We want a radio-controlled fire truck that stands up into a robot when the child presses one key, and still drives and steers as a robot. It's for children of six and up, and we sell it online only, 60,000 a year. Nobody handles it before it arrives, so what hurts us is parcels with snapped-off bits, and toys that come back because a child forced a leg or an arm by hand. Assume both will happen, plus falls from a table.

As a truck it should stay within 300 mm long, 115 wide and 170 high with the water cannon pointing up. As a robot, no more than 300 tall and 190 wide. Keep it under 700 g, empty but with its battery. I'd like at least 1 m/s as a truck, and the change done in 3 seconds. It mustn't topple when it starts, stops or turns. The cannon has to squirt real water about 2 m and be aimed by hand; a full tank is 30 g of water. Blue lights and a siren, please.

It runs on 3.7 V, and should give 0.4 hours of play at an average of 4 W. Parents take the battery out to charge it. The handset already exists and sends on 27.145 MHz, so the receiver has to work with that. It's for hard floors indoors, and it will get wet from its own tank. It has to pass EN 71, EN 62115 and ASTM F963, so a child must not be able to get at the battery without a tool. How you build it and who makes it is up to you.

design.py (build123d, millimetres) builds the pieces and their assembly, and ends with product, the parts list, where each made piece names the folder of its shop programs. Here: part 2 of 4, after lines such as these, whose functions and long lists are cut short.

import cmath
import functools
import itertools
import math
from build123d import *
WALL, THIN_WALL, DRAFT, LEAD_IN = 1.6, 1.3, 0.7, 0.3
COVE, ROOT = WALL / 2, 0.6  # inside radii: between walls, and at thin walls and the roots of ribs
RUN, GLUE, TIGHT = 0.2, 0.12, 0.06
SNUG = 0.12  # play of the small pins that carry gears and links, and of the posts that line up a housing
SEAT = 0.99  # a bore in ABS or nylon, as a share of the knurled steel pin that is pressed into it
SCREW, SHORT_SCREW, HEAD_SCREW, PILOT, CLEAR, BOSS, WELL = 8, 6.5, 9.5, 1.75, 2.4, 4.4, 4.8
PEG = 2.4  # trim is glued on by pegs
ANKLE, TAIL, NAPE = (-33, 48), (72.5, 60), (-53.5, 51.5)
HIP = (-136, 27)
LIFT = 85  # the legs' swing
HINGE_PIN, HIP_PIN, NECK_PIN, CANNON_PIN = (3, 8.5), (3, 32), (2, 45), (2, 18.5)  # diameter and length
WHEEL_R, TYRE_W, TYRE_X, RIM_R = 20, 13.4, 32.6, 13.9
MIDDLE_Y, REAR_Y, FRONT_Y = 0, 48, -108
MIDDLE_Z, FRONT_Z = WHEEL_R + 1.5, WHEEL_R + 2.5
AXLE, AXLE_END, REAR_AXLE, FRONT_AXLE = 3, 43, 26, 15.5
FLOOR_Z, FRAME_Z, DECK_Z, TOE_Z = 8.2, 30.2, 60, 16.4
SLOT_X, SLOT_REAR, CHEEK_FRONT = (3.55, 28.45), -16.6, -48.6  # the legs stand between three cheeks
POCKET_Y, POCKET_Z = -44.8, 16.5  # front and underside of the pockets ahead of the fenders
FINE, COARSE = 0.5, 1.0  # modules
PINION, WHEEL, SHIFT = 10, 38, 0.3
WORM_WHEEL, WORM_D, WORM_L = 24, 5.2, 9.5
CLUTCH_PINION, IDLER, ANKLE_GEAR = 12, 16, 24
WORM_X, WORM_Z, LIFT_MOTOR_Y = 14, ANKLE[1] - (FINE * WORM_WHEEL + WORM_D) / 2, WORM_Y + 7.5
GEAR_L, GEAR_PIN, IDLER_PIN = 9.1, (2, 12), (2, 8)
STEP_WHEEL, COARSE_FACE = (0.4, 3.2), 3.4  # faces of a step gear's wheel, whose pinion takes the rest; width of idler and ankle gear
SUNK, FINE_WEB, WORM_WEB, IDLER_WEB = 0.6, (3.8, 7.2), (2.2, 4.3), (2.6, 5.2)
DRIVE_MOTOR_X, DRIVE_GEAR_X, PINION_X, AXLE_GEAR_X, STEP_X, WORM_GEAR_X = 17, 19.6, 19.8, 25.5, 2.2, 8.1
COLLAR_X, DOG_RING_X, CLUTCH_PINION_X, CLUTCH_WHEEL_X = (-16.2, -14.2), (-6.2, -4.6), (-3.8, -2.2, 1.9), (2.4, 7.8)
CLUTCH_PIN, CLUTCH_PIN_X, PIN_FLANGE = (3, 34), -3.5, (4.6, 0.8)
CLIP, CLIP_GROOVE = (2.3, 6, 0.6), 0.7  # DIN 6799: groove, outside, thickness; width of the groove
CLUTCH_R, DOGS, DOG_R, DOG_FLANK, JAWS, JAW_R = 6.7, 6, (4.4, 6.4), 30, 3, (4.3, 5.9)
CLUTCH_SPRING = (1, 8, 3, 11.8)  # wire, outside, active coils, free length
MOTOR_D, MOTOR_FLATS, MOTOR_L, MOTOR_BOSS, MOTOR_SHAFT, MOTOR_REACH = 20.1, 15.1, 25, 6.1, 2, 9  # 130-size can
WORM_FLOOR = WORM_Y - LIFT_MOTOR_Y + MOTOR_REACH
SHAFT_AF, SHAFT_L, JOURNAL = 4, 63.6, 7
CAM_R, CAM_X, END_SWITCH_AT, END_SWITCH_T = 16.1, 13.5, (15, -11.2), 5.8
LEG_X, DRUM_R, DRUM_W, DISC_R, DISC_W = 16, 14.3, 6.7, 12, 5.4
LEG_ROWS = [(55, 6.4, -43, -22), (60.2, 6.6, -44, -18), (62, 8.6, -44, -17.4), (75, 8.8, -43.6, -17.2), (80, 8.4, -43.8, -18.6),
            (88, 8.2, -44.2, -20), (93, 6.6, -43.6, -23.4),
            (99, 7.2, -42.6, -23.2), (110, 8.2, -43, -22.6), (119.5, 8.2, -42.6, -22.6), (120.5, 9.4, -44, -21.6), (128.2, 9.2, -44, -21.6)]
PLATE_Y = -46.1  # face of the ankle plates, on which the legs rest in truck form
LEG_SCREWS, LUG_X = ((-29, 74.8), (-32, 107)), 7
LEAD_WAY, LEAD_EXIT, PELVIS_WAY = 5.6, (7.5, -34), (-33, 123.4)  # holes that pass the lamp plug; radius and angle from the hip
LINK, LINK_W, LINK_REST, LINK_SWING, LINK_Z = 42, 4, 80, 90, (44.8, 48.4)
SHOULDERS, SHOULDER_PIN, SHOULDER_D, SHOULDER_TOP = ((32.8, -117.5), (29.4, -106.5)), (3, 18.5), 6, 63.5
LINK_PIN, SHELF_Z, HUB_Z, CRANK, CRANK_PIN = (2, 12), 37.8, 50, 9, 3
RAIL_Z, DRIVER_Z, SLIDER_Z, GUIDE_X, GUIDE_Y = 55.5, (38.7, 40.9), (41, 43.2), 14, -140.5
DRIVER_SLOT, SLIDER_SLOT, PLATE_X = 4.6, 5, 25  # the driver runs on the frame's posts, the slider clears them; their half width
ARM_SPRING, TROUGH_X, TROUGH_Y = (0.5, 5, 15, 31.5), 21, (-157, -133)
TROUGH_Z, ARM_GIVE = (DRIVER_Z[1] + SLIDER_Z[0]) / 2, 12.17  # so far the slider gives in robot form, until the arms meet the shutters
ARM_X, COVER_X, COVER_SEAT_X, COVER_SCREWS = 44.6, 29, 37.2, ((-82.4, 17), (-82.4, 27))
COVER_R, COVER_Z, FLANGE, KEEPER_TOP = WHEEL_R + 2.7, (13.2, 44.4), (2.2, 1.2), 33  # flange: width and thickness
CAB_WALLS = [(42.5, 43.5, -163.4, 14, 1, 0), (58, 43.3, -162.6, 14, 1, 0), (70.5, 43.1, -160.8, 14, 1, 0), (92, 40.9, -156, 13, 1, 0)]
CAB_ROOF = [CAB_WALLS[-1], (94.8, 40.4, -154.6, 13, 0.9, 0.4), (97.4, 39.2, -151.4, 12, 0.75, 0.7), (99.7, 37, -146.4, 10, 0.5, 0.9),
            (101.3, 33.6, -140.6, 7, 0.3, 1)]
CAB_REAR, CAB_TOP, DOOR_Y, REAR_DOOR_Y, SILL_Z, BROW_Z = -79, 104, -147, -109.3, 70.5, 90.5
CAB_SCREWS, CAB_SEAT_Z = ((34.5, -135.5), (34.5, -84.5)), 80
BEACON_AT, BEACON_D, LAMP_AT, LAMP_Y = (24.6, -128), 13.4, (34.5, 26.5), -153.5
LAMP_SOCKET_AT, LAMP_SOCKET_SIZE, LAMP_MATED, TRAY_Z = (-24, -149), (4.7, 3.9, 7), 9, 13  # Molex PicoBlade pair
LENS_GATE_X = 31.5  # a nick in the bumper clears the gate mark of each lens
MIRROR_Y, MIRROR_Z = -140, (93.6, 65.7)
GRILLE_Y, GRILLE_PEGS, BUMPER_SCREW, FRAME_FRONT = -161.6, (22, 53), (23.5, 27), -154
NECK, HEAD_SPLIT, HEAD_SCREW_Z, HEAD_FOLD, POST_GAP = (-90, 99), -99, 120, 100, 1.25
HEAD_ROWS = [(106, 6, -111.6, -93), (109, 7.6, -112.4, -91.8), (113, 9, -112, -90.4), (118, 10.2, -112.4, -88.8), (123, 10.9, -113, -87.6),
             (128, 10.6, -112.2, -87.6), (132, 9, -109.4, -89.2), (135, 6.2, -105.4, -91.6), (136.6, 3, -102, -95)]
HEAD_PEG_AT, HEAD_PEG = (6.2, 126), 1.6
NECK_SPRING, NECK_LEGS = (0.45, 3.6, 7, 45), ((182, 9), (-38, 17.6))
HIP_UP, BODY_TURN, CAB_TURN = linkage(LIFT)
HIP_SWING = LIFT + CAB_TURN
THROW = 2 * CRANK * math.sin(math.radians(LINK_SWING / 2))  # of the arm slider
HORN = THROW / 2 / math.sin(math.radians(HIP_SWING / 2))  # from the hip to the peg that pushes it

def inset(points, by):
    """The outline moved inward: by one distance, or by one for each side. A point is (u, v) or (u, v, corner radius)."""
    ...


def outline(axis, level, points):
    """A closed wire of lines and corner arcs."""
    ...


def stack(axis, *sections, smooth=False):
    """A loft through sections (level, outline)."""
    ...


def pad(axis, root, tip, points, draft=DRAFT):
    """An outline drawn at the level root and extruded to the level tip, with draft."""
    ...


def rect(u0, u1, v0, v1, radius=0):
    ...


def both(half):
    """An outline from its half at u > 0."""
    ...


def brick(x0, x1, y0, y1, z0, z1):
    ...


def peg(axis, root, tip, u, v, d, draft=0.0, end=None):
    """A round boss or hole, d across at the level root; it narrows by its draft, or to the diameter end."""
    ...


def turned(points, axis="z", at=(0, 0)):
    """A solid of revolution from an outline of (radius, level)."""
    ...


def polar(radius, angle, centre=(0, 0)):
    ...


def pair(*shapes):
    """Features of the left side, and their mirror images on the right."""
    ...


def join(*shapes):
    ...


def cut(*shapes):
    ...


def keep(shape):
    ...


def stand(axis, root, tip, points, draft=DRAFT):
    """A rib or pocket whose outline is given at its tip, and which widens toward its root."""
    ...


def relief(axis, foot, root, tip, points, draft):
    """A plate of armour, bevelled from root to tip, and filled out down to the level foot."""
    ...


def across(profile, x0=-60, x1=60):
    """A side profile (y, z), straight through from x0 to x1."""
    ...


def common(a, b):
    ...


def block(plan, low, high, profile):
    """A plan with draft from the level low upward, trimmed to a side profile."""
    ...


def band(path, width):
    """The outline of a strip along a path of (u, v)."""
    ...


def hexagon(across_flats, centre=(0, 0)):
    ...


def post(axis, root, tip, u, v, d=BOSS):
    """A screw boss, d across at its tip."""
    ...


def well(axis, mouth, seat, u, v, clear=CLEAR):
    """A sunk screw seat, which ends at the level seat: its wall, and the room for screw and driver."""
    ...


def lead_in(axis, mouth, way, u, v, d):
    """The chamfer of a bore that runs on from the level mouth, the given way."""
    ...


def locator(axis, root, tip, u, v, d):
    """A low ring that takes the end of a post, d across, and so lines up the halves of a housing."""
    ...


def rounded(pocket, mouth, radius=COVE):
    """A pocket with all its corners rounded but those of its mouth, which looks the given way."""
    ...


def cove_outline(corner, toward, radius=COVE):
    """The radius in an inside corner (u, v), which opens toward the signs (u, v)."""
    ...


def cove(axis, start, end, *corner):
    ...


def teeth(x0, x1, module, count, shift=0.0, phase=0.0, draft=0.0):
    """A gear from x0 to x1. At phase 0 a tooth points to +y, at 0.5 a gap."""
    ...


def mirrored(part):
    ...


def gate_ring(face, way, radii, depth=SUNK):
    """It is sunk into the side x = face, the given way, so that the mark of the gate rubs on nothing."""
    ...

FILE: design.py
def make_worm():
    """About z, right-handed, with the thread's crest on +x at z = 0; the shaft meets the end of the bore."""
    lead, root, tip = math.pi * FINE, WORM_D / 2 - 1.25 * FINE, WORM_D / 2 + FINE
    wide = lambda r: lead / 4 + 0.03 + (r - WORM_D / 2) * math.tan(math.radians(20))
    groove = outline("y", 0,
                     [(r, lead / 2 + side * min(wide(r), lead / 2 - 0.05))
                      for r, side in ((root, -1), (tip + 0.1, -1), (tip + 0.1, 1), (root, 1))])
    turn = Solid.sweep(Face(groove), Wire([Edge.make_helix(lead, lead, WORM_D / 2)]), is_frenet=True)
    with BuildPart() as worm:
        join(peg("z", -WORM_L / 2, WORM_L / 2, 0, 0, 2 * tip).rotate(Axis.Z, 40))
        for k in range(-5, 4):
            cut(turn.moved(Pos(0, 0, k * lead)))
        # Chamfers take off the thread's feather ends
        cut(*(turned([(root - 0.1, way * WORM_L / 2), (tip + 0.1, way * WORM_L / 2), (tip + 0.1, way * (WORM_L / 2 - 1.2))])
              for way in (1, -1)))
        cut(peg("z", -WORM_L / 2, WORM_FLOOR, 0, 0, MOTOR_SHAFT - TIGHT), lead_in("z", -WORM_L / 2, 1, 0, 0, MOTOR_SHAFT - TIGHT))
    return worm.part


def make_worm_gear():
    middle = WORM_X - WORM_GEAR_X
    with BuildPart() as gear:
        join(teeth(0, middle - 1.3, FINE, PINION, SHIFT), teeth(middle - 1.3, middle + 1.3, FINE, WORM_WHEEL, 0, 0.5),
             peg("x", middle, GEAR_L, 0, 0, 2 * WORM_WEB[0]))
        cut(peg("x", 0, GEAR_L, 0, 0, GEAR_PIN[0] + SNUG), gate_ring(middle + 1.3, -1, WORM_WEB))
    return gear.part


def dogs(root, way, phase):
    """Face teeth with sloping flanks, which ride over each other against the clutch spring."""
    gap = CLUTCH_PINION_X[0] - DOG_RING_X[1]
    slope = gap / math.tan(math.radians(DOG_FLANK))
    wedge = [polar(r, side * (90 / DOGS)) for r, side in zip((*DOG_R, *DOG_R[::-1]), (-1, -1, 1, 1))]
    dog = stack("x", (root, inset(wedge, [0.04 - slope / 2, 0] * 2)), (root + way * (gap - 0.05), inset(wedge, [slope / 2 - 0.04, 0] * 2)))
    return [dog.rotate(Axis.X, 360 * (k + phase) / DOGS) for k in range(DOGS)]


def jaws(root, tip, phase):
    """They pass round the spring, and key the dog ring to the collar far from the axis, where it slides lightly."""
    (inner, outer), slope, half = JAW_R, abs(tip - root) * math.tan(math.radians(DRAFT)), 90 / JAWS - 0.5
    jaw = common(turned([(inner, root), (outer, root), (outer - slope, tip), (inner + slope, tip)], "x"),
                 pad("x", root, tip, [polar(3, -half), polar(9, -half), polar(9, half), polar(3, half)]))
    return [jaw.rotate(Axis.X, 360 * (k + phase) / JAWS) for k in range(JAWS)]


def make_clutch_pinion():
    """It stays in its place along the pin when the clutch slips."""
    (face, left, right), hub = CLUTCH_PINION_X, CLUTCH_WHEEL_X[0]
    with BuildPart() as gear:
        join(teeth(left, right, COARSE, CLUTCH_PINION), peg("x", face, left, 0, 0, 2 * CLUTCH_R), *dogs(face, -1, 0),
             peg("x", right, hub, 0, 0, 5.8))
        cut(peg("x", face, hub, 0, 0, CLUTCH_PIN[0] + RUN), lead_in("x", hub, -1, 0, 0, CLUTCH_PIN[0] + RUN))
    return gear.part


def make_clutch_ring():
    back, face = DOG_RING_X
    with BuildPart() as ring:
        join(peg("x", back, face, 0, 0, 2 * CLUTCH_R), peg("x", back, back - 2.8, 0, 0, 5.6), *dogs(face, 1, 0.5),
             *jaws(back, back - 4.8, 0.5))
        cut(peg("x", back - 3, face, 0, 0, CLUTCH_PIN[0] + RUN), lead_in("x", face, -1, 0, 0, CLUTCH_PIN[0] + RUN))
    return ring.part


def make_clutch_wheel():
    """It is pressed up to the pin's flange, which takes the spring's thrust."""
    (left, right), (flange, thick) = CLUTCH_WHEEL_X, PIN_FLANGE
    with BuildPart() as gear:
        join(teeth(left, right, FINE, WHEEL, -SHIFT, 0.5))
        cut(peg("x", 0, right, 0, 0, CLUTCH_PIN[0] - TIGHT), peg("x", right - thick, right, 0, 0, flange + RUN),
            lead_in("x", right - thick, -1, 0, 0, CLUTCH_PIN[0] - TIGHT))
        cut(gate_ring(left, 1, (3.1, FINE_WEB[1])), gate_ring(right, -1, FINE_WEB, 3 * SUNK))
    return gear.part


def make_clutch_collar():
    """The spring holds it against the clip."""
    back, face = COLLAR_X
    with BuildPart() as collar:
        join(peg("x", back, face, 0, 0, 2 * JAW_R[1] + 0.2), peg("x", face, face + 3.8, 0, 0, 5.6, DRAFT), *jaws(face, face + 6.6, 0))
        cut(peg("x", back, 0, 0, 0, CLUTCH_PIN[0] - TIGHT), lead_in("x", face + 3.8, -1, 0, 0, CLUTCH_PIN[0] - TIGHT))
    return collar.part


def coil_spring(wire, outside, length):
    with BuildPart() as spring:
        join(peg("z", 0, length, 0, 0, outside))
        cut(peg("z", 0, length, 0, 0, outside - 2 * wire))
    return spring.part


def along_clutch_pin(*places):
    """How far these places lie from the pin's tip."""
    return [round(x - CLUTCH_PIN_X + CLUTCH_PIN[1] / 2, 2) for x in places]


def make_clutch_pin():
    flange, groove = along_clutch_pin(CLUTCH_WHEEL_X[1], COLLAR_X[0])
    with BuildPart() as pin:
        join(dowel(*CLUTCH_PIN), peg("z", flange - PIN_FLANGE[1], flange, 0, 0, PIN_FLANGE[0]))
        cut(turned(rect(CLIP[0] / 2, CLUTCH_PIN[0], groove - CLIP_GROOVE, groove)))
    return pin.part


def make_clutch_spring():
    return coil_spring(*CLUTCH_SPRING[:2], DOG_RING_X[0] - COLLAR_X[1])


def make_idler_gear():
    with BuildPart() as gear:
        join(teeth(-COARSE_FACE / 2, COARSE_FACE / 2, COARSE, IDLER, 0, 0.5))
        cut(peg("x", -2, 2, 0, 0, IDLER_PIN[0] + SNUG), *pair(gate_ring(COARSE_FACE / 2, -1, IDLER_WEB)))
    return gear.part


def make_ankle_gear():
    with BuildPart() as gear:
        join(teeth(-COARSE_FACE / 2, COARSE_FACE / 2, COARSE, ANKLE_GEAR))
        cut(pad("x", -2, 2, hexagon(SHAFT_AF + 0.04), 0))
    return gear.part


def make_ankle_shaft():
    with BuildPart() as shaft:
        join(pad("x", -SHAFT_L / 2, SHAFT_L / 2, hexagon(SHAFT_AF), 0))
    return shaft.part


# ---------------------------------------------------------------- legs
def make_ankle_disc():
    """From the drum's side at x = 0 to the cheek; its journal runs in the cheek."""
    lobe = pad("y", 10, DISC_R + 1, [(1, -3.3), (3.8, -1.7), (3.8, 1.7), (1, 3.3)], 0)
    with BuildPart() as disc:
        join(*(lobe.rotate(Axis.X, 45 * k) for k in range(8)), peg("x", 0, 1.8, 0, 0, 2 * DISC_R + 2))
        keep(peg("x", 0, DISC_W, 0, 0, 2 * DISC_R, 1))  # zigzag step round the rim
        join(turned([(0, 0), (DISC_R - 0.5, 0), (DISC_R - 0.7, DISC_W, 0.8), (JOURNAL / 2, DISC_W), (JOURNAL / 2, DISC_W + 1.7),
                     (0, DISC_W + 1.7)], "x"))
        cut(turned([(3.9, 0), (10, 0), (9.9, DISC_W - WALL, COVE), (4, DISC_W - WALL, COVE)], "x"),
            pad("x", -1, 9, hexagon(SHAFT_AF + SNUG), 0))
    return disc.part


@functools.cache
def leg_body(wall):
    """Ankle drum, shin and thigh about the plane x = 0; with a wall, the room inside."""
    section = lambda half, front, back: inset(both([(0, front), (half - 3.2, front + 0.4), (half, front + 3.6), (half, back - 2.6),
                                                    (half - 2.4, back - 0.3), (0, back)]), wall)
    rows = [(z - wall * (z == LEG_ROWS[-1][0]), section(*size)) for z, *size in LEG_ROWS]
    r, w = DRUM_R - wall, DRUM_W - wall
    top = rows[-1][0] - 0.2
    return stack("z", *rows).cut(pad("y", -50, -15, both([(0, top), (15, top - 0.3), (15, top + 2)]),
                                     0)).fuse(turned([(0, -w), (r - 0.7, -w), (r - 0.1, 1 - w), (r, 0), (r - 0.1, w - 1), (r - 0.7, w),
                                                      (0, w)], "x", ANKLE))


def leg_recesses():
    """Sunk into the front: the ribbed vent on the shin, the slot on the thigh, and the pockets between the drum's ribs."""
    return [*(brick(-1.9, 1.9, -50, -43.1, z, z + 1) for z in [68.4 + 1.5 * k for k in range(5)]), brick(-0.5, 0.5, -50, -42.2, 112, 119),
            *(common(brick(-3.2, 3.2, -50, -40, z, z + 2.2),
                     turned([(DRUM_R - 0.7, -5), (20, -5), (20, 5), (DRUM_R - 0.7, 5)], "x", ANKLE)) for z in (43.2, 47, 50.8))]


def hip_lug():
    """Side outline of pelvis and lug, with the horn that carries the driver's peg."""
    hip, horn = HIP_UP, polar(HORN, 90 - HIP_SWING / 2 + CAB_TURN, HIP_UP)
    return [(-42, 114.5, 2), (-25, 114.5, 2), (-24, 129.5, 2), polar(7.4, 10, hip), polar(5, 0, horn) + (2,), polar(5, 92, horn) + (2,),
            polar(7.6, 140, hip) + (3,), polar(8, 215, hip) + (4,), (-43.4, 129.6, 2)], horn

def leg_half(outer, wells, cam, lead=False):
    """A half of the left leg. wells: it takes the screws' heads; cam: the angle of its end-switch cam; lead: the lamp lead passes."""
    way, wall = 1 if outer else -1, 1.7
    side = lambda root, tip, points, draft=12: relief("x", way, way * root, way * tip, points, draft)
    with BuildPart() as half:
        join(leg_body(0))
        # Knee guard
        join(stack("z", *((z, both([(0, y), (w * 0.45, y + 0.3), (w, -42), (0, -42)]))
                          for z, w, y in ((77, 2.8, -44.4), (84, 5.4, -47.4), (88.6, 3.6, -46.6), (97.6, 3.4, -45.6), (101, 3, -43.4)))))
        # Wings of the knee guard
        join(stack("z", *((z, both([(0, y), (2, y + 0.2), (w, back - 3), (w, back), (0, back)]))
                          for z, w, y, back in ((80, 6.4, -43.6, -38), (90.6, 9.1, -45.4, -33), (94, 8, -45.2, -36),
                                                (100.6, 4.4, -43.8, -38)))))
        # Ankle plate and ribs of the knee guard
        join(pad("y", -43, PLATE_Y, both([(3.6, 61.4), (4.6, 65), (3.4, 68.2)]), 14),
             *(pad("y", -43.4, y, rect(-1.7, 1.7, z, z + 1.4), 5) for z, y in ((90, -46.8), (93.2, -46.3), (96.4, -45.8))))
        # Ribs of the drum
        join(*(pad("x", 0, way * 3.2, [polar(r, a + da, ANKLE) for r, da in ((13.5, -6), (15, -3), (15, 3), (13.5, 6))], 1)
               for a in (145, 211, 227)))
        # This heel meets the deck when the robot stands
        join(pad("x", 0, way * 3.4, [(-22, DECK_Z - 5), (SLOT_REAR, DECK_Z - 1.4), (SLOT_REAR, DECK_Z), (-18.6, DECK_Z + 1)], 1))
        # Shin armour
        join(side(7.4, 9.9, [(-41, 78), (-42.2, 69.4), (-35.6, 62), (-18, 62), (-17.8, 75.6), (-22, 79.4)], 16),
             side(7, 8.9, band([(-33, 81.5), (-27, 89)], 1.6)))
        cut(*(pad("x", way * 10, way * 9.4, gash, 0)
              for gash in ([(-38.5, 72), (-28, 66.6), (-37.5, 69)], [(-30, 70.6), (-22, 70.6), (-22.5, 72.8)])))
        join(*(side(5.6, 8, rect(y, y + 3, 93.6, 96.4)) for y in (-36, -32.4, -28.8)))  # knee rollers
        if outer:
            # Thigh plate
            join(side(6.4, 9.5, [(-40.6, 99.5), (-40.6, 108), (-37.6, 113.6), (-29.6, 113.6), (-29, 102.6)], 22))
        else:
            join(*(side(6.4, 10.2, [(-40, z + 3), (-34, z), (-24.6, z + 1.4), (-24.6, z + 5.6), (-34, z + 4.2), (-40, z + 7.2)], 8)
                   for z in (97.4, 101.8, 106.2, 110.6)),
                 side(6.2, 9.2, [(-39.8, 101), (-34, 98), (-24.8, 99.4), (-24.8, 115), (-39.8, 116)], 8))  # chevrons
        keep(brick(0, way * 20, -80, 0, 0, 170))
        cut(*leg_recesses())
        if not outer:
            (profile, horn), tip = hip_lug(), CAM_R / math.cos(math.radians(4))
            # Hip lug with its bearing and peg
            join(pad("x", LUG_X - LEG_X, 0.1 - LEG_X, profile), peg("x", LUG_X - LEG_X - 1, 11.3 - LEG_X, *HIP_UP, 6, 1),
                 peg("x", LUG_X - LEG_X - 1, 9.7 - LEG_X, *horn, CRANK_PIN))
            # Pelvis
            join(stack("x", *((x, inset([*profile[:2], (-24.1, top), (-43.4, top)], by))
                              for x, top, by in ((LUG_X - LEG_X - 0.5, 128.35, -0.04), (0, 127.75, -0.16)))))
            hollow = [(y, z, max([1, *radius])) for y, z, *radius in inset(profile, WALL)]
            cut(rounded(pad("x", 0.1 - LEG_X, LUG_X - WALL - LEG_X, hollow), (-1, 0, 0), ROOT))
            # Hip boss, and the cam for an end switch
            join(post("x", LUG_X - LEG_X - 1, 0.1 - LEG_X, *HIP_UP, 5.6),
                 pad("x", 0, CAM_X - LEG_X - 2, [polar(r, cam + da, ANKLE) for r, da in ((13.5, -22), (tip, -4), (tip, 4), (13.5, 22))]))
            cut(peg("x", 11.4 - LEG_X, -LEG_X, *HIP_UP, HIP_PIN[0] + SNUG, -DRAFT),
                lead_in("x", 11.3 - LEG_X, -1, *HIP_UP, HIP_PIN[0] + SNUG),
                lead_in("x", 0.1 - LEG_X, 1, *HIP_UP, HIP_PIN[0] + RUN))
        inside = leg_body(wall).solid()
        ceiling = inside.faces().filter_by_position(Axis.Z, LEG_ROWS[-1][0] - wall - 1, LEG_ROWS[-1][0])
        cut(inside.fillet(COVE, [edge for edge in ceiling.edges() if abs(edge.center().X) > 1]))
        seats = [well("x", way * 11, 0, *at) for at in LEG_SCREWS]
        # Hub for the shaft, and screw bosses
        join(post("x", way * (DRUM_W - 1), 0, *ANKLE, 8), turned(cove_outline((4.1, way * (DRUM_W - wall)), (1, -way)), "x", ANKLE),
             *(common(seat, leg_body(0.5)) if wells else post("x", way * 7.4, 0, *at) for (seat, _), at in zip(seats, LEG_SCREWS)))
        cut(stand("x", way * 9, 0, hexagon(SHAFT_AF + SNUG / 2, ANKLE), 0.5),
            *(room for (_, rooms), at in zip(seats, LEG_SCREWS) for room in (rooms if wells else [peg("x", 0, way * 7, *at, PILOT)])))
        if wells:
            join(*(locator("x", 0, -way * 1.5, *at, BOSS) for at in LEG_SCREWS))
        else:
            join(*(turned(cove_outline((BOSS / 2 + 0.1, way * root), (1, -way)), "x", at) for at, root in zip(LEG_SCREWS, (7.1, 6.4))))
        if lead and outer:
            # Slot in which the lamp lead swings
            cut(pad("x", 9, 2.8,
                    [polar(r, a, ANKLE) for r, angles in ((11.4, (-12, -38, -65, -92, -118)), (18, (-118, -65, -12))) for a in angles], 1))
        if lead and not outer:
            # The lamp lead passes through the pelvis, and leaves the lug beside the hip
            cut(peg("x", -12, -5, *PELVIS_WAY, LEAD_WAY, 1), peg("x", -12, LUG_X + 1 - LEG_X, *polar(*LEAD_EXIT, HIP_UP), LEAD_WAY))
    with BuildPart() as placed:
        add(half.part.moved(Pos(LEG_X, 0, 0)))
    return placed.part


def make_left_leg_outer():
    return leg_half(True, False, 0)


def make_left_leg_inner():
    return leg_half(False, True, 0)


def make_right_leg_outer():
    return mirrored(leg_half(True, True, -LIFT, lead=True))


def make_right_leg_inner():
    return mirrored(leg_half(False, False, -LIFT, lead=True))


# ---------------------------------------------------------------- cab
def cab_plan(half, front, radius, wall=0.0, rear=CAB_REAR):
    """Bowed front, round corners, open at the rear."""
    return inset(both([(0, front - 0.3, 380), (half, front + 2.1, radius), (half, rear)]), [wall, wall, 0, wall, wall])


def cab_sections(rows, wall, rear):
    return [(z - wall * down, cab_plan(half, front, radius, wall * sideways, rear)) for z, half, front, radius, sideways, down in rows]


@functools.cache
def cab_skin(wall, rear=CAB_REAR):
    """The cab's outer body, or what lies so far inside it."""
    walls = cab_sections(CAB_WALLS, wall, rear)
    lower = stack("z", *([(CAB_WALLS[0][0] - 3, inset(walls[0][1], [-0.05, -0.05, 0, -0.05, -0.05]))] if wall > 0 else []), *walls)
    return lower.fuse(stack("z", *cab_sections(CAB_ROOF, wall, rear), smooth=True))


def cab_deck(wall):
    """The raised middle of the roof."""
    plan = lambda half, front: inset(both([(half, front, 3), (half, CAB_REAR + 2 * wall)]), wall)
    return stack("z", (98.5 - wall, plan(32.6, -140.4)), (102.4 - wall, plan(32.3, -139.6)), (CAB_TOP - wall, plan(31.4, -135.9)))


def roof_opening():
    return both([(13.3, -134.6), (17.6, -88), (19.6, -88), (19.6, CAB_REAR + 2)])


def make_cab_shell():
    sill, brow, door = SILL_Z, BROW_Z, DOOR_Y
    line = lambda *path: pad("x", 30, 50, band(list(path), 0.6), 0)
    with BuildPart() as cab:
        join(cab_skin(0), cab_deck(0))
        # Door seams, handle recesses and roof seams
        seams = pair(line((door, 42), (door, sill + 1)), line((REAR_DOOR_Y, 54), (REAR_DOOR_Y, 94.4)),
                     line((-93.8, 52), (-93.8, 94.4)), line((CAB_REAR + 0.5, 94.4), (-137, 94.4), (-137, 98.6)),
                     line((-81.5, 55.5), (-81.5, 70.6), (-91.8, 70.6), (-91.8, 55.5), (-82, 55.5)),
                     pad("x", 30, 50, rect(-107, -97.6, 57.4, 64.6, 2), 0), pad("x", 30, 50, rect(-116.2, -111.6, 58.4, 64, 1), 0),
                     pad("y", -170, -156, band([(29.2, 59), (29.6, 65.7)], 0.6), 0),
                     pad("z", brow - 1, CAB_TOP, band([(33.2, -160), (34.6, -140), (34.6, CAB_REAR + 1)], 0.6), 0))
        cut(Compound(list(seams[0].fuse(*seams[1:], brick(-50, 50, -170, door, 65.7, 66.3)).cut(cab_skin(0.45, CAB_REAR + 1)).solids())))
        raised = pair(*(pad("x", 30, 50, rect(-92, -81, z, z + 2.2), 0) for z in (74.6, 78.6, 82.6, 86.6)),
                      pad("x", 30, 50, band([(-113.9, 58), (-113.9, 64.4)], 1.5), 0),
                      pad("x", 30, 50, rect(-91, -82.3, 57, 60), 0), pad("x", 30, 50, rect(-108.4, -97.4, 93.8, 94.75), 0),
                      *(pad("x", 30, 50, rect(door + 0.5, door + 2.3, z, z + 3.6), 0) for z in (43.2, 61.6)),
                      pad("y", -170, door - 0.8, [(27.6, 44.6), (50, 44.6), (50, 60.6), (33, 60.6, 3)], 0))
        # Louvres, door handle and hinges, gutter, corner panels, sill
        join(common(raised[0].fuse(*raised[1:], brick(-50, 50, -170, door - 0.4, 67.4, 69.4)), cab_skin(-0.6)))
        # The corner panels flare at their lower edges
        flare = stack("z", *((z, cab_plan(*CAB_WALLS[0][1:4], -out)) for z, out in ((44.4, 1.3), (45.4, 1.3), (50, 0.1))))
        join(*pair(common(pad("y", -170, door - 0.7, rect(28.6, 50, 44, 51), 0), flare)))
        # Catches of the corner panels
        join(*pair(*(pad("y", -159.6, -162.6, rect(x, x + 1.8, z, z + 1.1), 5) for x, z in ((29.4, 49), (30.8, 54.4)))))
        join(*pair(common(pad("z", 93, 99, rect(24.8, 31.6, -154.5, -152.7, 0.85), 0), cab_skin(-0.7))))  # marker lamps
        # Rims of the opening
        join(*pair(common(stack("z", (CAB_TOP - 0.5, [(10, -136), (15.6, -136), (22, -88), (10, -88)]),
                                (112, [(10, -136), (12, -136), (18.8, -88), (10, -88)])),
                          across([(-135.6, 103), (-118, 109, 80), (-99, 111.2, 50), (-88, 111.2), (-88, 103)]))))
        # Cross seam over rim and deck
        cut(*pair(pad("y", -97.3, -96.7, [(18.4, 109), (20.4, 103.6), (31.1, 103.6), (31.9, 102.3), (31.95, 101.6), (34, 101.6), (34, 110),
                                          (18.9, 110)], 0)))
        cut(cab_skin(WALL, CAB_REAR + 1), cab_deck(WALL))
        # Radii under the deck's edges
        join(*pair(pad("y", -132.5, CAB_REAR - 2, [(28.9, 102.8), (28.9, 102.42), (29.81, 102.42, 1.2), (30.3, 101.55), (30.6, 102.8)], 0)))
        # Seat of the grille
        join(common(pad("z", 68, 42.5, rect(-31, 31, -166, GRILLE_Y + 1.65)), cab_skin(0.8, CAB_REAR + 1)))
        cut(pad("y", -170, GRILLE_Y, grille_outline(-0.15), 0), *pair(peg("y", -165, -158, *GRILLE_PEGS, PEG + GLUE)))
        # Windscreen and side windows
        cut(across([(-170, sill), (-138.5, sill, 2), (-131.5, 75, 3), (-102.6, 76.6, 3), (-102.6, brow, 3), (-170, brow)]))
        # Wheel arch and roof opening
        cut(across([(-134, 30), (-134, 42.5), (-123.5, 54.4, 12), (-110, 55.3), (-94, 54), (-93, 51.8), (-70, 51.8), (-70, 30)]),
            pad("z", 113, 98, inset(roof_opening(), -0.15)))
        # Screw posts and sockets of the beacons
        join(*pair(*(common(post("z", 104, CAB_SEAT_Z, x, y), cab_skin(0.8, CAB_REAR + 1)) for x, y in CAB_SCREWS),
                   peg("z", CAB_TOP - 0.1, CAB_TOP + 2.4, *BEACON_AT, BEACON_D - 2.4)))
        cut(*pair(*(peg("z", CAB_SEAT_Z, CAB_SEAT_Z + 7.2, *at, PILOT) for at in CAB_SCREWS),
                  peg("z", CAB_TOP, CAB_TOP + 3, *BEACON_AT, BEACON_D - 4.6), peg("z", 100, 106, *BEACON_AT, 3 + GLUE),
                  *(peg("x", 37.4, 46, MIRROR_Y, z, PEG + GLUE) for z in MIRROR_Z)))
    return cab.part


def make_glazing():
    rows = [(68.4, 43.135, -161.1, 14, 1, 0), *CAB_WALLS[2:]]
    with BuildPart() as glazing:
        join(stack("z", *cab_sections(rows, WALL, -99.5)))
        cut(stack("z", *cab_sections(rows, WALL + 1.2, -98)), brick(-50, 50, -170, -90, 91.8, 95))
        # The door seams run on across the panes
        below = stack("z", *cab_sections(rows, WALL + 0.25, -98))
        cut(*(brick(-50, 50, y - 0.3, y + 0.3, 68.4, 91.9).cut(below) for y in (DOOR_Y, REAR_DOOR_Y)))
    return glazing.part


def grille_outline(gap):
    return inset(both([(25.6, 39.5, 2.5), (28.7, 58.7)]), gap)


def make_grille():
    face, slots = GRILLE_Y - 1.9, [both([(17.4, 52.9, 4), (20, 57.9)]), both([(17.2, 43.8, 4), (19.4, 48.6)])]
    with BuildPart() as grille:
        join(pad("y", GRILLE_Y, face, grille_outline(0), 3), *pair(peg("y", GRILLE_Y, GRILLE_Y + 2.2, *GRILLE_PEGS, PEG)))
        cut(*(pad("y", face, face + 0.9, slot, 20) for slot in slots),
            *pair(*(pad("y", face, face + 0.4, rect(20.8, 30, z, z + 0.6), 0) for z in (47, 48.6, 54.4, 56))))
        join(*(pad("y", face + 1, face + 0.45, rect(x - 0.45, x + 0.45, z0, z1), 0) for x in [1.9 * k for k in range(-8, 9)] if abs(x) > 5
               for z0, z1 in ((53, 57.8), (43.9, 48.5))),
             *(pad("y", face + 1, face + 0.55, rect(-17.6, 17.6, z, z + 0.6), 0) for z in (45.1, 46.8, 54.3, 56)))  # mesh
        join(peg("y", face + 1, face - 0.7, 0, 50.6, 14, 6))  # round badge
        cut(peg("y", face - 0.7, face - 0.1, 0, 50.6, 11.4, 20))
    return grille.part


@functools.cache
def bumper_skin(wall):
    rows = [(17, 3.4), (18.6, 1.4), (21.5, 0.3), (25, 0), (35.5, 0), (39.6, 0.7), (42.3, 2.6)]
    sections = [(z, inset(both([(0, -164.9, 380), (43, -162.5, 13), (43.3, -144)]),
                          [wall + by, wall + by, -bool(wall), wall + by, wall + by])) for z, by in rows]
    return stack("z", *sections)


def lamp_window(gap):
    x, z = LAMP_AT
    return pad("y", -165, -150, rect(x - 5.05 - gap, x + 6.35 + gap, z - 4.1 - gap, z + 4.1 + gap, 1.4))


def make_bumper():
    face = -164.5
    with BuildPart() as bumper:
        join(bumper_skin(0))
        cut(bumper_skin(1.8))
        keep(pad("y", DOOR_Y + 0.3, -170, rect(-50, 50, 17.02, 42.28)))
        # Recesses for tow bar and winch
        join(pad("y", face + 1, face + 3.6, both([(25.4, 31.8), (28, 40)]), 0),
             pad("y", face + 1, face + 3.4, rect(-12.4, 12.4, 20.6, 32), 0))
        cut(pad("y", -170, face + 2, both([(23.8, 33.2, 1.5), (26.4, 39.4), (26.4, 45)]), 0), pad("y", -170, -155, grille_outline(-0.2), 0),
            *(pad("y", -170, face + 1.8, rect(-10.8, 10.8, *z), 0) for z in ((25.8, 31), (22, 24.6))))
        # Tow bar
        join(pad("y", face + 2.1, face - 0.2, rect(-22, 22, 34, 37.2, 1.5), 15),
             *pair(pad("y", face + 2.1, face - 0.7, rect(14.2, 15.6, 33.6, 37.6), 3)))
        # Winch
        join(*(pad("y", face + 1.9, face + 0.3, rect(x - w, x + w, 26.4, 30.4), 12)
               for x, w in ((-7.4, 2.8), (-1.8, 1.6), (1.8, 1.6), (7.4, 2.8))))
        # Steps
        join(*pair(pad("y", face + 0.8, face - 2.8, rect(11.4, 17.8, 27, 28.8), 2),
                   pad("y", face + 0.8, face - 1.3, rect(12.6, 16.6, 21.6, 27.1), 4)))
        cut(*pair(lamp_window(0), brick(LENS_GATE_X - 0.6, LENS_GATE_X + 0.6, -164, -160, LAMP_AT[1], LAMP_AT[1] + 4.55),
                  *(peg("y", face, face + 1.9, 25.6, z, 2.2) for z in (22.8, 31))))
        join(*pair(post("y", face + 2.4, FRAME_FRONT, *BUMPER_SCREW)))
        cut(*pair(peg("y", FRAME_FRONT, FRAME_FRONT - 7, *BUMPER_SCREW, PILOT)))
    return bumper.part


def make_left_lens():
    with BuildPart() as lens:
        join(common(lamp_window(-GLUE / 2), bumper_skin(0)))
        cut(bumper_skin(1.4))
        join(common(post("y", -164, LAMP_Y, *LAMP_AT, 5.2), bumper_skin(0.7)))
        cut(peg("y", LAMP_Y, LAMP_Y - 4.5, *LAMP_AT, 3 + GLUE))
    return lens.part


def make_right_lens():
    return mirrored(make_left_lens())


def make_beacon():
    r = BEACON_D / 2
    with BuildPart() as beacon:
        join(turned([(0, 8.2), (r - 0.35, 8, 1.8), (r, 0), (r - 1.2 + GLUE / 2, 0), (r - 1.2 + GLUE / 2, 2.5), (r - 1.55, 6.8, 0.8),
                     (0, 7)]))
        join(*(peg("z", 7.2, 2.8, *polar(r - 1.25, 30 * k), 1.2, 1) for k in range(12)))  # flutes
    return beacon.part


def make_mirror():
    """Both glasses on their bow, about the plane y = 0."""
    top, bottom = MIRROR_Z
    path = outline("y", 0, [(38.2, top), (46.6, top, 3.4), (46.6, bottom, 2.2), (41, bottom)])
    path = Wire([edge for edge in path.edges() if edge.length < 20 or edge.center().X > 45])
    with BuildPart() as glass:
        join(Solid.sweep(Face(Wire.make_circle(PEG / 2, Plane((38.2, 0, top), x_dir=(0, 1, 0), z_dir=(1, 0, 0)))), path))
        join(*(peg("x", x, x + 1, 0, z, 4.8, 15) for x, z in zip((41.1, 43.3), MIRROR_Z)))  # round feet
        for z0, z1 in ((78.8, 89.8), (69.6, 77.2)):
            plan = rect(43.6, 50.8, z0, z1, 1.8)
            join(stack("y", (-2.1, inset(plan, 1)), (-1.3, inset(plan, 0.1)), (0, plan), (1.3, inset(plan, 0.1)), (2.1, inset(plan, 1))))
    return glass.part


def elbow(shoulder):
    """Where a link holds the arm in truck form."""
    return polar(LINK, LINK_REST, shoulder)


def hip_seat(end):
    """The bore of the left tower with its lead-in, drawn on to x = end."""
    r, mouth = HIP_PIN[0] * SEAT / 2, GUIDE_X + 1.4
    return turned([(0, mouth - 3.8), (r, mouth - 3.8), (r, mouth - LEAD_IN), (r + LEAD_IN, mouth), (r + LEAD_IN, end), (0, end)], "x", HIP)


def make_cab_frame():  # only its lower lip and corners show
    low, rail, hip_y, (socket_x, socket_y) = TRAY_Z, RAIL_Z + WALL, HIP[0], LAMP_SOCKET_AT
    swung, notch = LINK_REST - LINK_SWING, -143.4
    flank = [polar(r, swung, polar(LINK_W / 2 + 0.05, swung - 90, SHOULDERS[0])) for r in (3.6, 6.2)]
    lip = both([(31, -157), (39.6, -148.6), (40.4, -146.4), (40.4, -140)])
    seats = [well("z", RAIL_Z, CAB_SEAT_Z - WALL * (y > -100), x, y) for x, y in CAB_SCREWS]
    with BuildPart() as frame:
        # Lip under the bumper
        join(pad("z", 16.8, low, lip))
        cut(pad("z", 16.8, low + WALL, inset(lip, [WALL, WALL, WALL, -1, WALL, WALL, WALL, WALL])))
        # The mould's halves pass each other on a slope between this notch and the rail, and along the posts' leaning backs
        cut(*pair(pad("z", low - 1, low + 2, [(24, -139), (24, notch), (37.15, notch), (37.9, -140.05), (37.9, -139)], 0)))
        # Front wall, corner posts and their webs
        join(stand("z", low + 1, 36.4, rect(-29.2, 29.2, FRAME_FRONT + 0.13, FRAME_FRONT + WALL + 0.17), 0.5),
             *pair(stack("z", (low + 1, [(37.15, -146.25), (40.1, -146.25), (40.1, -140.05), (37.9, -140.05), (37.15, notch)]),
                         (RAIL_Z, [(37.53, -145.87), (39.72, -145.87), (39.72, -137.8), (38.05, -137.8), (37.53, -140)]),
                         (63, [(37.6, -145.8), (39.65, -145.8), (39.65, -137.9), (38.2, -137.9), (37.6, -140)]))))
        join(*pair(stand("z", low + 1, 22, band([(28.6, FRAME_FRONT + 0.9), (38, -145.4)], 1.4), 0.5)))
        # Side rails with shoulder bosses, screw wells and the arms of the cab hinge
        join(*pair(pad("z", RAIL_Z, rail, rect(27, 39.6, -140, -80), 0), stand("z", RAIL_Z, 63, rect(38.1, 39.5, -141, -80), 0.5),
                   stand("z", RAIL_Z + 0.5, SHOULDER_TOP, rect(27.2, 28.6, -130, -78), 0.5),
                   block(rect(27.2, 31, -82, -45), 47, 66,
                         [(-81, RAIL_Z), (-64, 52), (-56, 48.6), (-52.4, 54.6), (-70, 63.5), (-81, 63.5)]),
                   common(peg("x", 27, 35, *NAPE, 6.8), pad("z", 47, 56, rect(27.45, 34.15, -60, -45))),
                   *(peg("z", RAIL_Z + 0.5, end, *at, SHOULDER_D, 0.5) for at in SHOULDERS for end in (HUB_Z + 0.15, SHOULDER_TOP)),
                   *(wall for wall, _ in seats)))
        join(cove("x", -28.6, 28.6, (FRAME_FRONT + WALL + 0.36, low + WALL), (1, 1)),
             *pair(cove("y", -140, -80, (38.05, rail), (-1, 1)), cove("y", -130, -81, (28.65, rail), (1, 1))))
        # Webs under the rails stop the front links in robot form
        web = stand("z", RAIL_Z + 0.5, LINK_Z[0], [*flank, (flank[1][0], -131), (flank[0][0] + 1, -131)], 0.5)
        join(*pair(common(web, across([(-110, LINK_Z[0]), (-124, LINK_Z[0]), (-130.6, RAIL_Z + 0.5), (-110, RAIL_Z + 0.5)]))))
        # Seat of the lamps' socket
        half = (LAMP_SOCKET_SIZE[0] + GLUE) / 2
        join(pad("z", low + 1, low + WALL + 2.9, rect(socket_x - half - 1.2, socket_x + half + 1.2, socket_y - 1.2, socket_y + 5), 0))
        cut(*(brick(socket_x - w, socket_x + w, y, hip_y, low + WALL, 20) for w, y in ((half, socket_y), (1.4, socket_y - 2))))
        tower = rect(GUIDE_X - 2, GUIDE_X + 1.4, FRAME_FRONT + 1, hip_y + 4)
        # Towers that carry the hip pin, and posts that guide the driver
        join(*pair(stand("z", low, DRIVER_Z[0], tower, 0.5),
                   stand("z", low, SLIDER_Z[1] + 0.2, rect(GUIDE_X - 2.2, GUIDE_X + 2.2, GUIDE_Y - 3.5, GUIDE_Y + 3.5, 1.2), 0.5),
                   *(stand("z", low, DRIVER_Z[0], rect(GUIDE_X - 1, GUIDE_X + 3.6, y, y + 1.3), 0.5) for y in (-148, hip_y + 2.6))))
        cut(*pair(*(room for _, rooms in seats for room in rooms),
                  *(peg("z", HUB_Z, SHOULDER_TOP + 1, *at, SHOULDER_PIN[0] + SNUG, -0.5) for at in SHOULDERS),
                  peg("x", 20, 40, *NAPE, HINGE_PIN[0] * SEAT), peg("z", 36, 45, GUIDE_X, GUIDE_Y, PILOT),
                  peg("z", 34, low, GUIDE_X, GUIDE_Y - 0.6, 2, -0.5), peg("y", -160, FRAME_FRONT + 3, *BUMPER_SCREW, CLEAR)))
        # The hip pin slips into the right tower, and its knurl grips in the left one
        cut(peg("x", -20, 0, *HIP, HIP_PIN[0] + SNUG), hip_seat(20))
    return frame.part


def make_cab_back():
    front, rear = CAB_REAR, CAB_REAR + 6
    contour = both([(41.6, 52), (41.4, 70), (39.4, 94, 10), (32, 102.6, 4)])
    with BuildPart() as back:
        join(pad("y", front, rear, contour, 4))
        cut(rounded(pad("y", front, rear - WALL, inset(contour, WALL), 4), (0, -1, 0)),
            pad("y", front - 1, rear + 1, both([(35, 45), (34.6, 66.4, 3)]), 0),
            pad("y", front - 1, rear + 1, both([(19.6, 92, 2), (19.6, 110)]), 0))
        for x, y in CAB_SCREWS[1:]:
            # Tabs that are clamped between frame and shell
            join(*pair(pad("y", rear - 1, y - 3.6, rect(x - 3.6, x + 3.6, CAB_SEAT_Z - WALL - 0.06, CAB_SEAT_Z + 0.06), 0.5)))
            cut(*pair(peg("z", 70, 90, x, y, CLEAR)))
        # Lugs of the neck
        join(*pair(common(pad("y", rear - 1, -95, rect(19.8, 22.4, 90, 104)),
                          across([(rear - 1, 91), (NECK[0] - 2.8, NECK[1] - 3.6, 2.4), (NECK[0] - 2.8, NECK[1] + 2.7, 2.4),
                                  (rear - 1, 102)]))))
        cut(peg("x", -30, 30, *NECK, NECK_PIN[0] * SEAT))
    return back.part


def make_neck_plate():
    top = CAB_TOP - WALL
    with BuildPart() as plate:
        join(pad("z", top, top - WALL, both([(15.4, -123, 2), (18.4, -97), (16, -97), (16, NECK[0] + 0.6)]), 0),
             *pair(peg("x", 2.7, 19.4, *NECK, 5.4), pad("z", top - 1, NECK[1], rect(2.7, 16, NECK[0] - 2.7, NECK[0] + 0.6), 0)))
        # Ribs
        join(*pair(*(pad("z", top - 1, top - 4.4, rect(x - 0.75, x + 0.75, -121, NECK[0] - 1)) for x in (4.4, 11))))
        # Post that the halves of the head clamp
        join(stand("z", top - 0.1, HEAD_SCREW_Z + 3, rect(-3.4, 3.4, HEAD_SPLIT - 1.2, HEAD_SPLIT + 1.2), 0.5))
        cut(peg("x", -20, 20, *NECK, NECK_PIN[0] + RUN), peg("y", -110, -90, 0, HEAD_SCREW_Z, CLEAR),
            brick(-2.6, 2.6, NECK[0] - 3, NECK[0] + 3, 95, top))
        cut(pad("z", top, top - 0.4, rect(4.45, 5.65, HEAD_SPLIT - 1, HEAD_SPLIT + 1)))  # room for the head's gate marks
    return plate.part


def neck_spring_legs():
    """Root, heading and length of the leg under the neck plate, and of the one on the cab's back."""
    wire, mean, coils, _ = NECK_SPRING
    (first, _), (last, _) = NECK_LEGS
    half = (coils + (first - last - 180) / 360) * (wire + 0.1) / 2
    return [(Vector(side * half, *polar(mean / 2, heading - 90 * side, NECK)), Vector(0, *polar(1, heading)), length)
            for side, (heading, length) in zip((1, -1), NECK_LEGS)]


def neck_spring_tips():
    return [root + heading * length for root, heading, length in neck_spring_legs()]


def make_neck_spring():
    wire, mean, *_ = NECK_SPRING
    half = neck_spring_legs()[0][0].X + wire / 2
    with BuildPart() as spring:
        join(peg("x", -half, half, *NECK, mean + wire))
        cut(peg("x", -half, half, *NECK, mean - wire))
        join(*(Solid.make_cylinder(wire / 2 - 0.005, length, Plane(root, z_dir=heading)) for root, heading, length in neck_spring_legs()))
    return spring.part


@functools.cache
def skull(wall):
    def section(half, face, back):
        deep, rear = face - HEAD_SPLIT, back - HEAD_SPLIT
        points = [(0, face, half * 0.5), (half * 0.66, HEAD_SPLIT + deep * 0.84, half * 0.6), (half, HEAD_SPLIT + deep * 0.2, half * 0.4),
                  (half + 0.1, HEAD_SPLIT), (half * 0.88, HEAD_SPLIT + rear, half * 0.8), (0, back + 0.1)]
        return both(points)
    rows = [(z + wall * 0.9 * (z < 107) - wall * (z > 130) * (z - 128) / 8.6,
             section(half - wall * (1 - 0.5 * (z > 136)), face + wall * (1 - 0.7 * (z > 136)), back - wall * (1 - 0.3 * (z > 136))))
            for z, half, face, back in HEAD_ROWS]
    low = rows[0][0] + 0.02
    under = across([(HEAD_SPLIT - 20, low + 0.4), (HEAD_SPLIT, low), (HEAD_SPLIT + 20, low + 0.4), (HEAD_SPLIT, low - 9)])
    return stack("z", *rows, smooth=True).cut(under).fuse(peg("z", CAB_TOP - WALL + 0.1 - wall, 110, 0, HEAD_SPLIT, 11.6 - 2 * wall))


def head_half(way):
    """way: -1 for the face, 1 for the back of the head."""
    front = lambda tip, points, draft=10, root=-106: relief("y", root + 5, root, tip, points, draft)
    with BuildPart() as half:
        join(skull(0))
        crest = [(-113.6, 126), (-110.6, 133.6, 6), (-103, 138.4, 12), (-93, 138, 8), (-87.4, 130, 6), (-88.6, 124), (-99, 120)]
        arch, taper = [(-109.8, 126.6), (-105.6, 132.6, 6), (-97, 134.6, 5), (-91.4, 129), (-99, 124)], lambda x: pad("y", HEAD_SPLIT,
                HEAD_SPLIT + way * 20, rect(-x, x, 100, 145), 1)
        # Crest, side arches and ears
        join(*pair(common(pad("x", 0, 2.4, crest, 12), taper(2.35)), common(pad("x", 6.4, 10.1, arch, 18), taper(10)),
                   stack("x", *((x, [polar(r, a, (HEAD_SPLIT, 123.4))
                                     for r, a in ((1.3 * k, 90), (k, 150), (k, 205), (1.35 * k, 270), (k, 335), (k, 30))])
                                for x, k in ((8.6, 6), (11.4, 5.2), (12.6, 3.2))))))
        if way < 0:
            # Brows, cheek plates, brow plate, nose, mask and chin
            join(*pair(front(-114.2, [(0.2, 121.4), (5.4, 122.6), (8.2, 122.4), (10.4, 120.4), (10.6, 125.4), (7, 128.2), (0.2, 125.6)], 7),
                       front(-112.8, [(3, 117.4), (6.6, 119.6), (9.4, 118), (7.6, 109.4), (3, 108.6)], 8)),
                 front(-115.6, both([(1.4, 122), (3, 123), (3, 128)]), 4), front(-115.2, both([(2.4, 117.8), (1.6, 122.4)]), 5),
                 front(-113.8, both([(3, 111.4), (3.8, 118)]), 4), front(-114, both([(2.2, 106.4), (3.6, 109), (1.6, 112.4)]), 5, -110.5))
            # The face sweeps back to the temples
            cut(*pair(pad("z", 100, 140, [(2.2, -116), (6.4, -113.4), (10.4, -108.6), (13, -104.6), (13, -116)], 0)))
            cut(*pair(pad("y", -116, -110.6, [(2.4, 120.6), (5, 118.8), (8, 119.8), (8.2, 122.4), (5.4, 122.4)], 2)))
            join(*pair(pad("y", -110, -111.6, [(3.6, 120.8), (5.2, 119.6), (7.2, 120.4), (7, 121.8), (5.2, 121.8)], 10)))  # eyes
        keep(brick(-20, 20, HEAD_SPLIT, HEAD_SPLIT + way * 25, 90, 145))
        cut(skull(1.5))
        wall, rooms = well("y", -86, HEAD_SPLIT + POST_GAP, 0, HEAD_SCREW_Z)
        join(post("y", -112, HEAD_SPLIT - POST_GAP, 0, HEAD_SCREW_Z) if way < 0 else common(wall, skull(0.5)))
        cut(*([peg("y", HEAD_SPLIT, HEAD_SPLIT - 11.4, 0, HEAD_SCREW_Z, PILOT)] if way < 0 else rooms))
        # Two pegs line up the halves
        join(*pair(common(post("y", HEAD_SPLIT + way * 14, HEAD_SPLIT, *HEAD_PEG_AT, HEAD_PEG + 2), skull(0.5))))
        if way < 0:
            cut(*pair(peg("y", HEAD_SPLIT, HEAD_SPLIT - 2.4, *HEAD_PEG_AT, HEAD_PEG + SNUG),
                      lead_in("y", HEAD_SPLIT, -1, *HEAD_PEG_AT, HEAD_PEG + SNUG)))
        else:
            join(*pair(peg("y", HEAD_SPLIT, HEAD_SPLIT - 2, *HEAD_PEG_AT, HEAD_PEG)))
    return half.part


def make_head_front():
    return head_half(-1)


def make_head_back():
    return head_half(1)


# ---------------------------------------------------------------- arms
def crank_pin():
    """In truck form."""
    return polar(CRANK, 180 + LINK_SWING / 2, SHOULDERS[0])


def sliding_plate(levels, slot, half_plan):
    """Driver or slider: a plate with slots for the posts that reach beyond the ankle's stops, and half of each spring's trough."""
    (low, high), (front, rear), bore = levels, TROUGH_Y, ARM_SPRING[1] + RUN
    side = (low, 50) if low > TROUGH_Z else (30, high)
    with BuildPart() as plate:
        join(pad("z", low, high, both([(PLATE_X, front - 2, 1), *half_plan]), 0),
             *pair(common(peg("y", front - 1.6, rear + 1.6, TROUGH_X, TROUGH_Z, bore + 2), brick(0, 30, -170, -120, *side))))
        cut(*pair(pad("z", low, high, rect(GUIDE_X - slot / 2, GUIDE_X + slot / 2, GUIDE_Y - 4.2 - THROW, GUIDE_Y + 4.2, 1.2), 0),
                  peg("y", front, rear, TROUGH_X, TROUGH_Z, bore)))
    return plate.part


def make_arm_driver():
    """Its forks take the pegs of the hip lugs."""
    peg_y, reach, finger, rear, fork = HIP[0] - THROW / 2, CRANK_PIN / 2 + 0.08, 5.6, TROUGH_Y[1] + 2, (LUG_X + 0.4, LUG_X + 2.8)
    plate = sliding_plate(DRIVER_Z, DRIVER_SLOT, [(PLATE_X, rear, 1), (fork[0], rear), (fork[0], peg_y - finger - 2)])
    with BuildPart() as driver:
        join(plate, *pair(pad("z", DRIVER_Z[0] + 0.1, HIP[1] + 4.6, rect(fork[0] + 0.02, fork[1], peg_y - finger, peg_y + finger))))
        cut(*pair(brick(LUG_X, 11, peg_y - reach, peg_y + reach, HIP[1], HIP[1] + HORN + reach + 0.4)))
    return driver.part


def make_arm_slider():
    """Its cross slots turn the front links. Its greased skirts run on the driver's edges, and keep it square when one arm is forced."""
    slot_y, reach, prong, side = crank_pin()[1], CRANK_PIN / 2 + 0.08, 5.6, crank_pin()[0] + 1.7
    (low, high), hem, guide, rear = SLIDER_Z, DRIVER_Z[0], PLATE_X + RUN / 2, slot_y + prong
    plate = sliding_plate(SLIDER_Z, SLIDER_SLOT,
                          [(PLATE_X, TROUGH_Y[1]), (side, -130), (side, rear, 1), (16, rear, 2), (9.8, -130), (9.8, -145.5)])
    skirt = [(PLATE_X - 0.5, high), (PLATE_X - 0.5, low), (guide, low), (guide, hem + LEAD_IN), (guide + LEAD_IN, hem),
             (guide + WALL, hem), (guide + WALL, high)]
    with BuildPart() as slider:
        join(plate, *pair(pad("y", TROUGH_Y[0], rear - 1, skirt, 0)))
        cut(*pair(pad("z", low - RUN, high, rect(SHOULDERS[0][0] - CRANK - reach - 0.3, 32, slot_y - reach, slot_y + reach, 1.4), 0)))
    return slider.part


def make_arm_spring():
    return coil_spring(*ARM_SPRING[:2], TROUGH_Y[1] - TROUGH_Y[0])

def link(crank):
    """About its shoulder pin, as it lies in truck form."""
    (low, high), end = LINK_Z, polar(LINK, LINK_REST)
    with BuildPart() as bar:
        join(pad("z", low, high, band([(0, 0), end], LINK_W)), peg("z", low, HUB_Z, 0, 0, SHOULDER_D, 0.5),
             peg("z", high, SHELF_Z + 1.8, *end, 4.6, 0.5), pad("z", high, HUB_Z, band([(0, 0), polar(9, LINK_REST)], LINK_W - 0.4)))
        if crank:
            pin = polar(CRANK, 180 + LINK_SWING / 2)
            join(pad("z", low, high, band([(0, 0), pin], LINK_W)), *(peg("z", low, z, *pin, 4.6, DRAFT) for z in (high, SLIDER_Z[1] + 0.3)),
                 peg("z", low, SLIDER_Z[0] + 0.1, *pin, CRANK_PIN))
        cut(peg("z", 30, 60, 0, 0, SHOULDER_PIN[0] * SEAT), peg("z", 30, 60, *end, LINK_PIN[0] * SEAT),
            lead_in("z", HUB_Z, -1, 0, 0, SHOULDER_PIN[0] * SEAT), lead_in("z", SHELF_Z + 1.8, 1, *end, LINK_PIN[0] * SEAT))
    return bar.part


def make_left_link():
    return link(True)


def make_right_link():
    return mirrored(link(True))


def make_guide_link():
    return link(False)


def keeper_groove():
    """The front edge of the wheel cover slides up into it."""
    edge, inner = FRONT_Y - COVER_R - FLANGE[0], ARM_X - WALL
    return brick(inner - FLANGE[1] - SNUG, inner, edge - 0.3, edge + 2.3, -10, KEEPER_TOP)


def make_left_arm():
    inner, top, x, under, edge = ARM_X - WALL, 50, ARM_X, LINK_Z[1] + 0.3, FRONT_Y - COVER_R - FLANGE[0]
    arch = [(-130.4, 11.5), (-130.2, FRONT_Z + WHEEL_R + 1.2, 21.5), (-86, FRONT_Z + WHEEL_R + 1.2, 14), (-85.6, 11.5)]
    crown = [(-92, top), (-94, 53.1), (-110, 54.5), (-122.4, 53.4, 12), (-132.6, 41.7)]
    side = [(-145.8, 11.5), *arch, (POCKET_Y - 1, 11.5), (POCKET_Y - 1, 28.8), (-29.4, 41.2), (-29.4, top, 2),
            *crown, (-145.8, 41.7, 1)]
    flare = [(-137.4, 26), (-131.4, 26), (-126.6, 44.2, 21), (-92.4, 45.4), (-90.6, 48.4), (-94, 53), (-110, 54.4), (-122.2, 53.3, 13),
             (-135.4, 39, 16)]
    tank = lambda wall: common(pad("x", x - 1 - wall, 47.6 - wall, inset(rect(-78.4, -46.2, 20.4, 43.6), wall), 2),
                               pad("y", -80, -40, inset([(40, 19), (47.6, 19), (47.6, 43.6, 3.4), (40, 43.6)], [0, wall, wall, 0]), 0))
    with BuildPart() as arm:
        # Side skirt
        join(pad("x", 41, x, side))
        # Inner edge of the mudguard
        join(pad("x", x, 39, [(-131.2, 40.4), (-121.4, 51.7, 10.4), (-110, 52.8), (-94, 51.4), (-93, under), (-92, top), *crown[1:]], 1))
        cut(pad("x", 41, inner,
                [(-144.2, 13.1), (-133, 13.1), (-133, 10), (-73.5, 10), (-73.5, 13.1), (POCKET_Y - 2.6, 13.1), (POCKET_Y - 2.6, 29.6),
                 (-31, 42), (-31, under), (-93, under), (-94.6, 51.3), (-110, 52.7), (-121.4, 51.6, 10.4), (-131.8, 40), (-144.2, 40)], 1))
        # Mudguard and its rivets
        join(stack("x", *((x + out, inset(flare, by)) for out, by in ((-0.5, 0), (0.9, 0.15), (1.8, 0.65), (2.4, 1.5)))),
             *(peg("x", x, x + 2.8, *polar(r, a, (FRONT_Y, WHEEL_R)), 1.3) for r, a in ((28.6, 70), (27.6, 100), (27.6, 128), (27, 150))))
        # Tank and straps
        join(tank(0), *(common(pad("y", y, y + 2, [(x - 1, 19.9), (48.3, 20.1), (48.3, 44.2, 4), (x - 1, 44.3)], 0),
                               pad("x", x - 1, 49, rect(y, y + 2, 19, 45))) for y in (-71.6, -56)))
        # Step and vent box
        join(common(pad("y", -80, -43, [(x - 1, 14.6), (49, 14.8, 2.4), (49, 19.8, 2.4), (x - 1, 20)], 0),
                    pad("x", x - 1, 50, rect(-78.8, -46, 13, 22), 1)),
             pad("x", x - 1, x + 1.5, [(-42.6, 34), (-40, 34), (-30.6, 41.6), (-30.6, 47.6, 1), (-42.6, 47.6, 1)], 6))
        cut(tank(WALL), pad("x", inner - 1, 47.3, rect(-77, -47.8, 16.3, 18.4), 1))
        # Armour marks, vent slots and tread
        cut(*(pad("x", 48, 47.05, mark, 0)
              for mark in ([(-77, 24), (-73.4, 24), (-75.6, 30), (-73, 37), (-77, 37)],
                           [(-68, 24), (-63, 24), (-65.6, 33), (-58, 37), (-68.4, 37)], [(-61, 24), (-57.4, 24), (-57.4, 33)],
                           [(-53, 24), (-49, 24), (-53, 36)], [(-51, 37), (-47.6, 37), (-47.6, 28)])),
            *(pad("x", x + 2, x + 0.9, rect(-40, -33 - 2.4 * (z < 39), z, z + 1.4), 0) for z in (38.4, 41.6, 44.6)),
            *(pad("x", x + 1, x - 0.6, rect(y, y + 3.6, 45.2, 48), 0) for y in range(-88, -45, 8)),
            pad("x", x + 1, x - 0.6, rect(-143.4, -134, 13.2, 24.6), 0))
        cut(pad("x", x, 41, rect(-142.6, -135.6, 13.9, 14.9), 0.5))  # slit over the cab's step
        # Front ribs
        join(pad("x", x - 1, x + 1.6, rect(-145.7, -143.8, 26, 40, 0.8), 3), pad("x", x - 0.8, x + 2.4, rect(-147.6, -144.2, 20, 26.4), 3))
        # Keeper of the wheel cover
        join(pad("x", x - 1, inner - 2.8, rect(edge - 2.2, edge + 1.5, 12.6, KEEPER_TOP)))
        cut(keeper_groove())
        # Top rail and the plate over the links
        join(pad("x", x - 1, 37.2, rect(-92, -29.6, under - 0.05, top)),
             common(pad("x", x - 1, 27.4, rect(-97, -55, under - 0.2, top + 0.6), 0.5),
                    pad("z", 45, 55, [(x, -96.2), (32, -96), (27.4, -93), (27.4, -80), (33, -61), (38, -58), (x, -57)], 0)))
        join(pad("x", x + 2, 33.6, rect(-79.4, -61.6, SHELF_Z, SHELF_Z + 1.65), 0.5))  # bearing of the link pins
        cut(*(peg("z", SHELF_Z, SHELF_Z + LINK_PIN[1], *elbow(at), LINK_PIN[0] + SNUG) for at in SHOULDERS))
        join(*(post("x", x - 1, COVER_SEAT_X, *at) for at in COVER_SCREWS))
        cut(*(peg("x", 37, 43.6, *at, PILOT) for at in COVER_SCREWS))
    return arm.part


def make_right_arm():
    return mirrored(make_left_arm())


def make_left_wheel_cover():
    x, r, rim, (low, top), (wide, thick) = COVER_X, COVER_R, ARM_X - WALL, COVER_Z, FLANGE
    shape = [(FRONT_Y - r, low), (FRONT_Y - r, top, r - 0.5), (FRONT_Y + r, top, 14), (FRONT_Y + r, low)]
    (lug_y, lower), (_, upper) = COVER_SCREWS
    within = lambda by, below=0.0: inset(shape, [by, by, by, below])
    # The mould parts along the open lower edge, which leans for it
    dome, lean = ((3, 0.14), (1.5, 0.55), (0.4, 1.6), (0, 3)), math.tan(math.radians(4))
    palm = [(-113, 27), (-113, 34), (-117, 37), (-115, 39), (-105, 39), (-102.4, 35), (-102.4, 27), (-105, 25), (-110, 25)]
    with BuildPart() as cover:
        # Dome, and the flange with its tongue for the arm's keeper
        join(stack("x", (rim, shape), *((x + out, within(by, (rim - x - out) * lean)) for out, by in dome)),
             pad("x", rim, rim - thick, inset(shape, [-wide, -wide, 0, 0]), 0),
             pad("x", rim, rim - thick, rect(FRONT_Y - r - wide, FRONT_Y - r + 5, low, KEEPER_TOP), 0))
        # Fingers, palm and wrist of the fist
        join(*(pad("x", x + 0.5, x - 2.8, [(-124, z + 0.4), (-122, z), (-114, z - 1.4), (-113.4, z + 2), (-122, z + 3.6), (-124, z + 3.2)],
                   10) for z in (20.4, 24.6, 28.8)),
             pad("x", x + 0.5, x - 2.5, palm, 15), pad("x", x + 0.5, x - 1.8, rect(-99.6, -95, 17, 35, 1), 10),
             pad("x", x + 0.5, x - 1.5, rect(-106, -99, 16.6, 22.6, 1), 10))
        cut(rounded(stack("x", (rim, within(1.15, -3)), (x + WALL, within(1.32, -3))), (1, 0, 0), WALL),
            pad("x", x + 2, x - 0.8, rect(-111, -104.4, 27.4, 37), 15))
        # Axle bearing and screw lug
        join(peg("x", x - 2, TYRE_X - 0.5, FRONT_Y, FRONT_Z, 8.4, DRAFT),
             pad("x", COVER_SEAT_X, COVER_SEAT_X - WALL,
                 [(lug_y - 3.6, lower - 2.8), (lug_y + 2.7, lower - 2.8, 2), (lug_y + 2.7, upper + 2.8, 2), (lug_y - 3.6, upper + 2.8)], 0))
        cut(peg("x", x - 3, AXLE_END - FRONT_AXLE, FRONT_Y, FRONT_Z, 6), peg("x", x - 3, 35, FRONT_Y, FRONT_Z, AXLE + RUN),
            *(peg("x", 30, 40, *at, CLEAR) for at in COVER_SCREWS))
    return cover.part
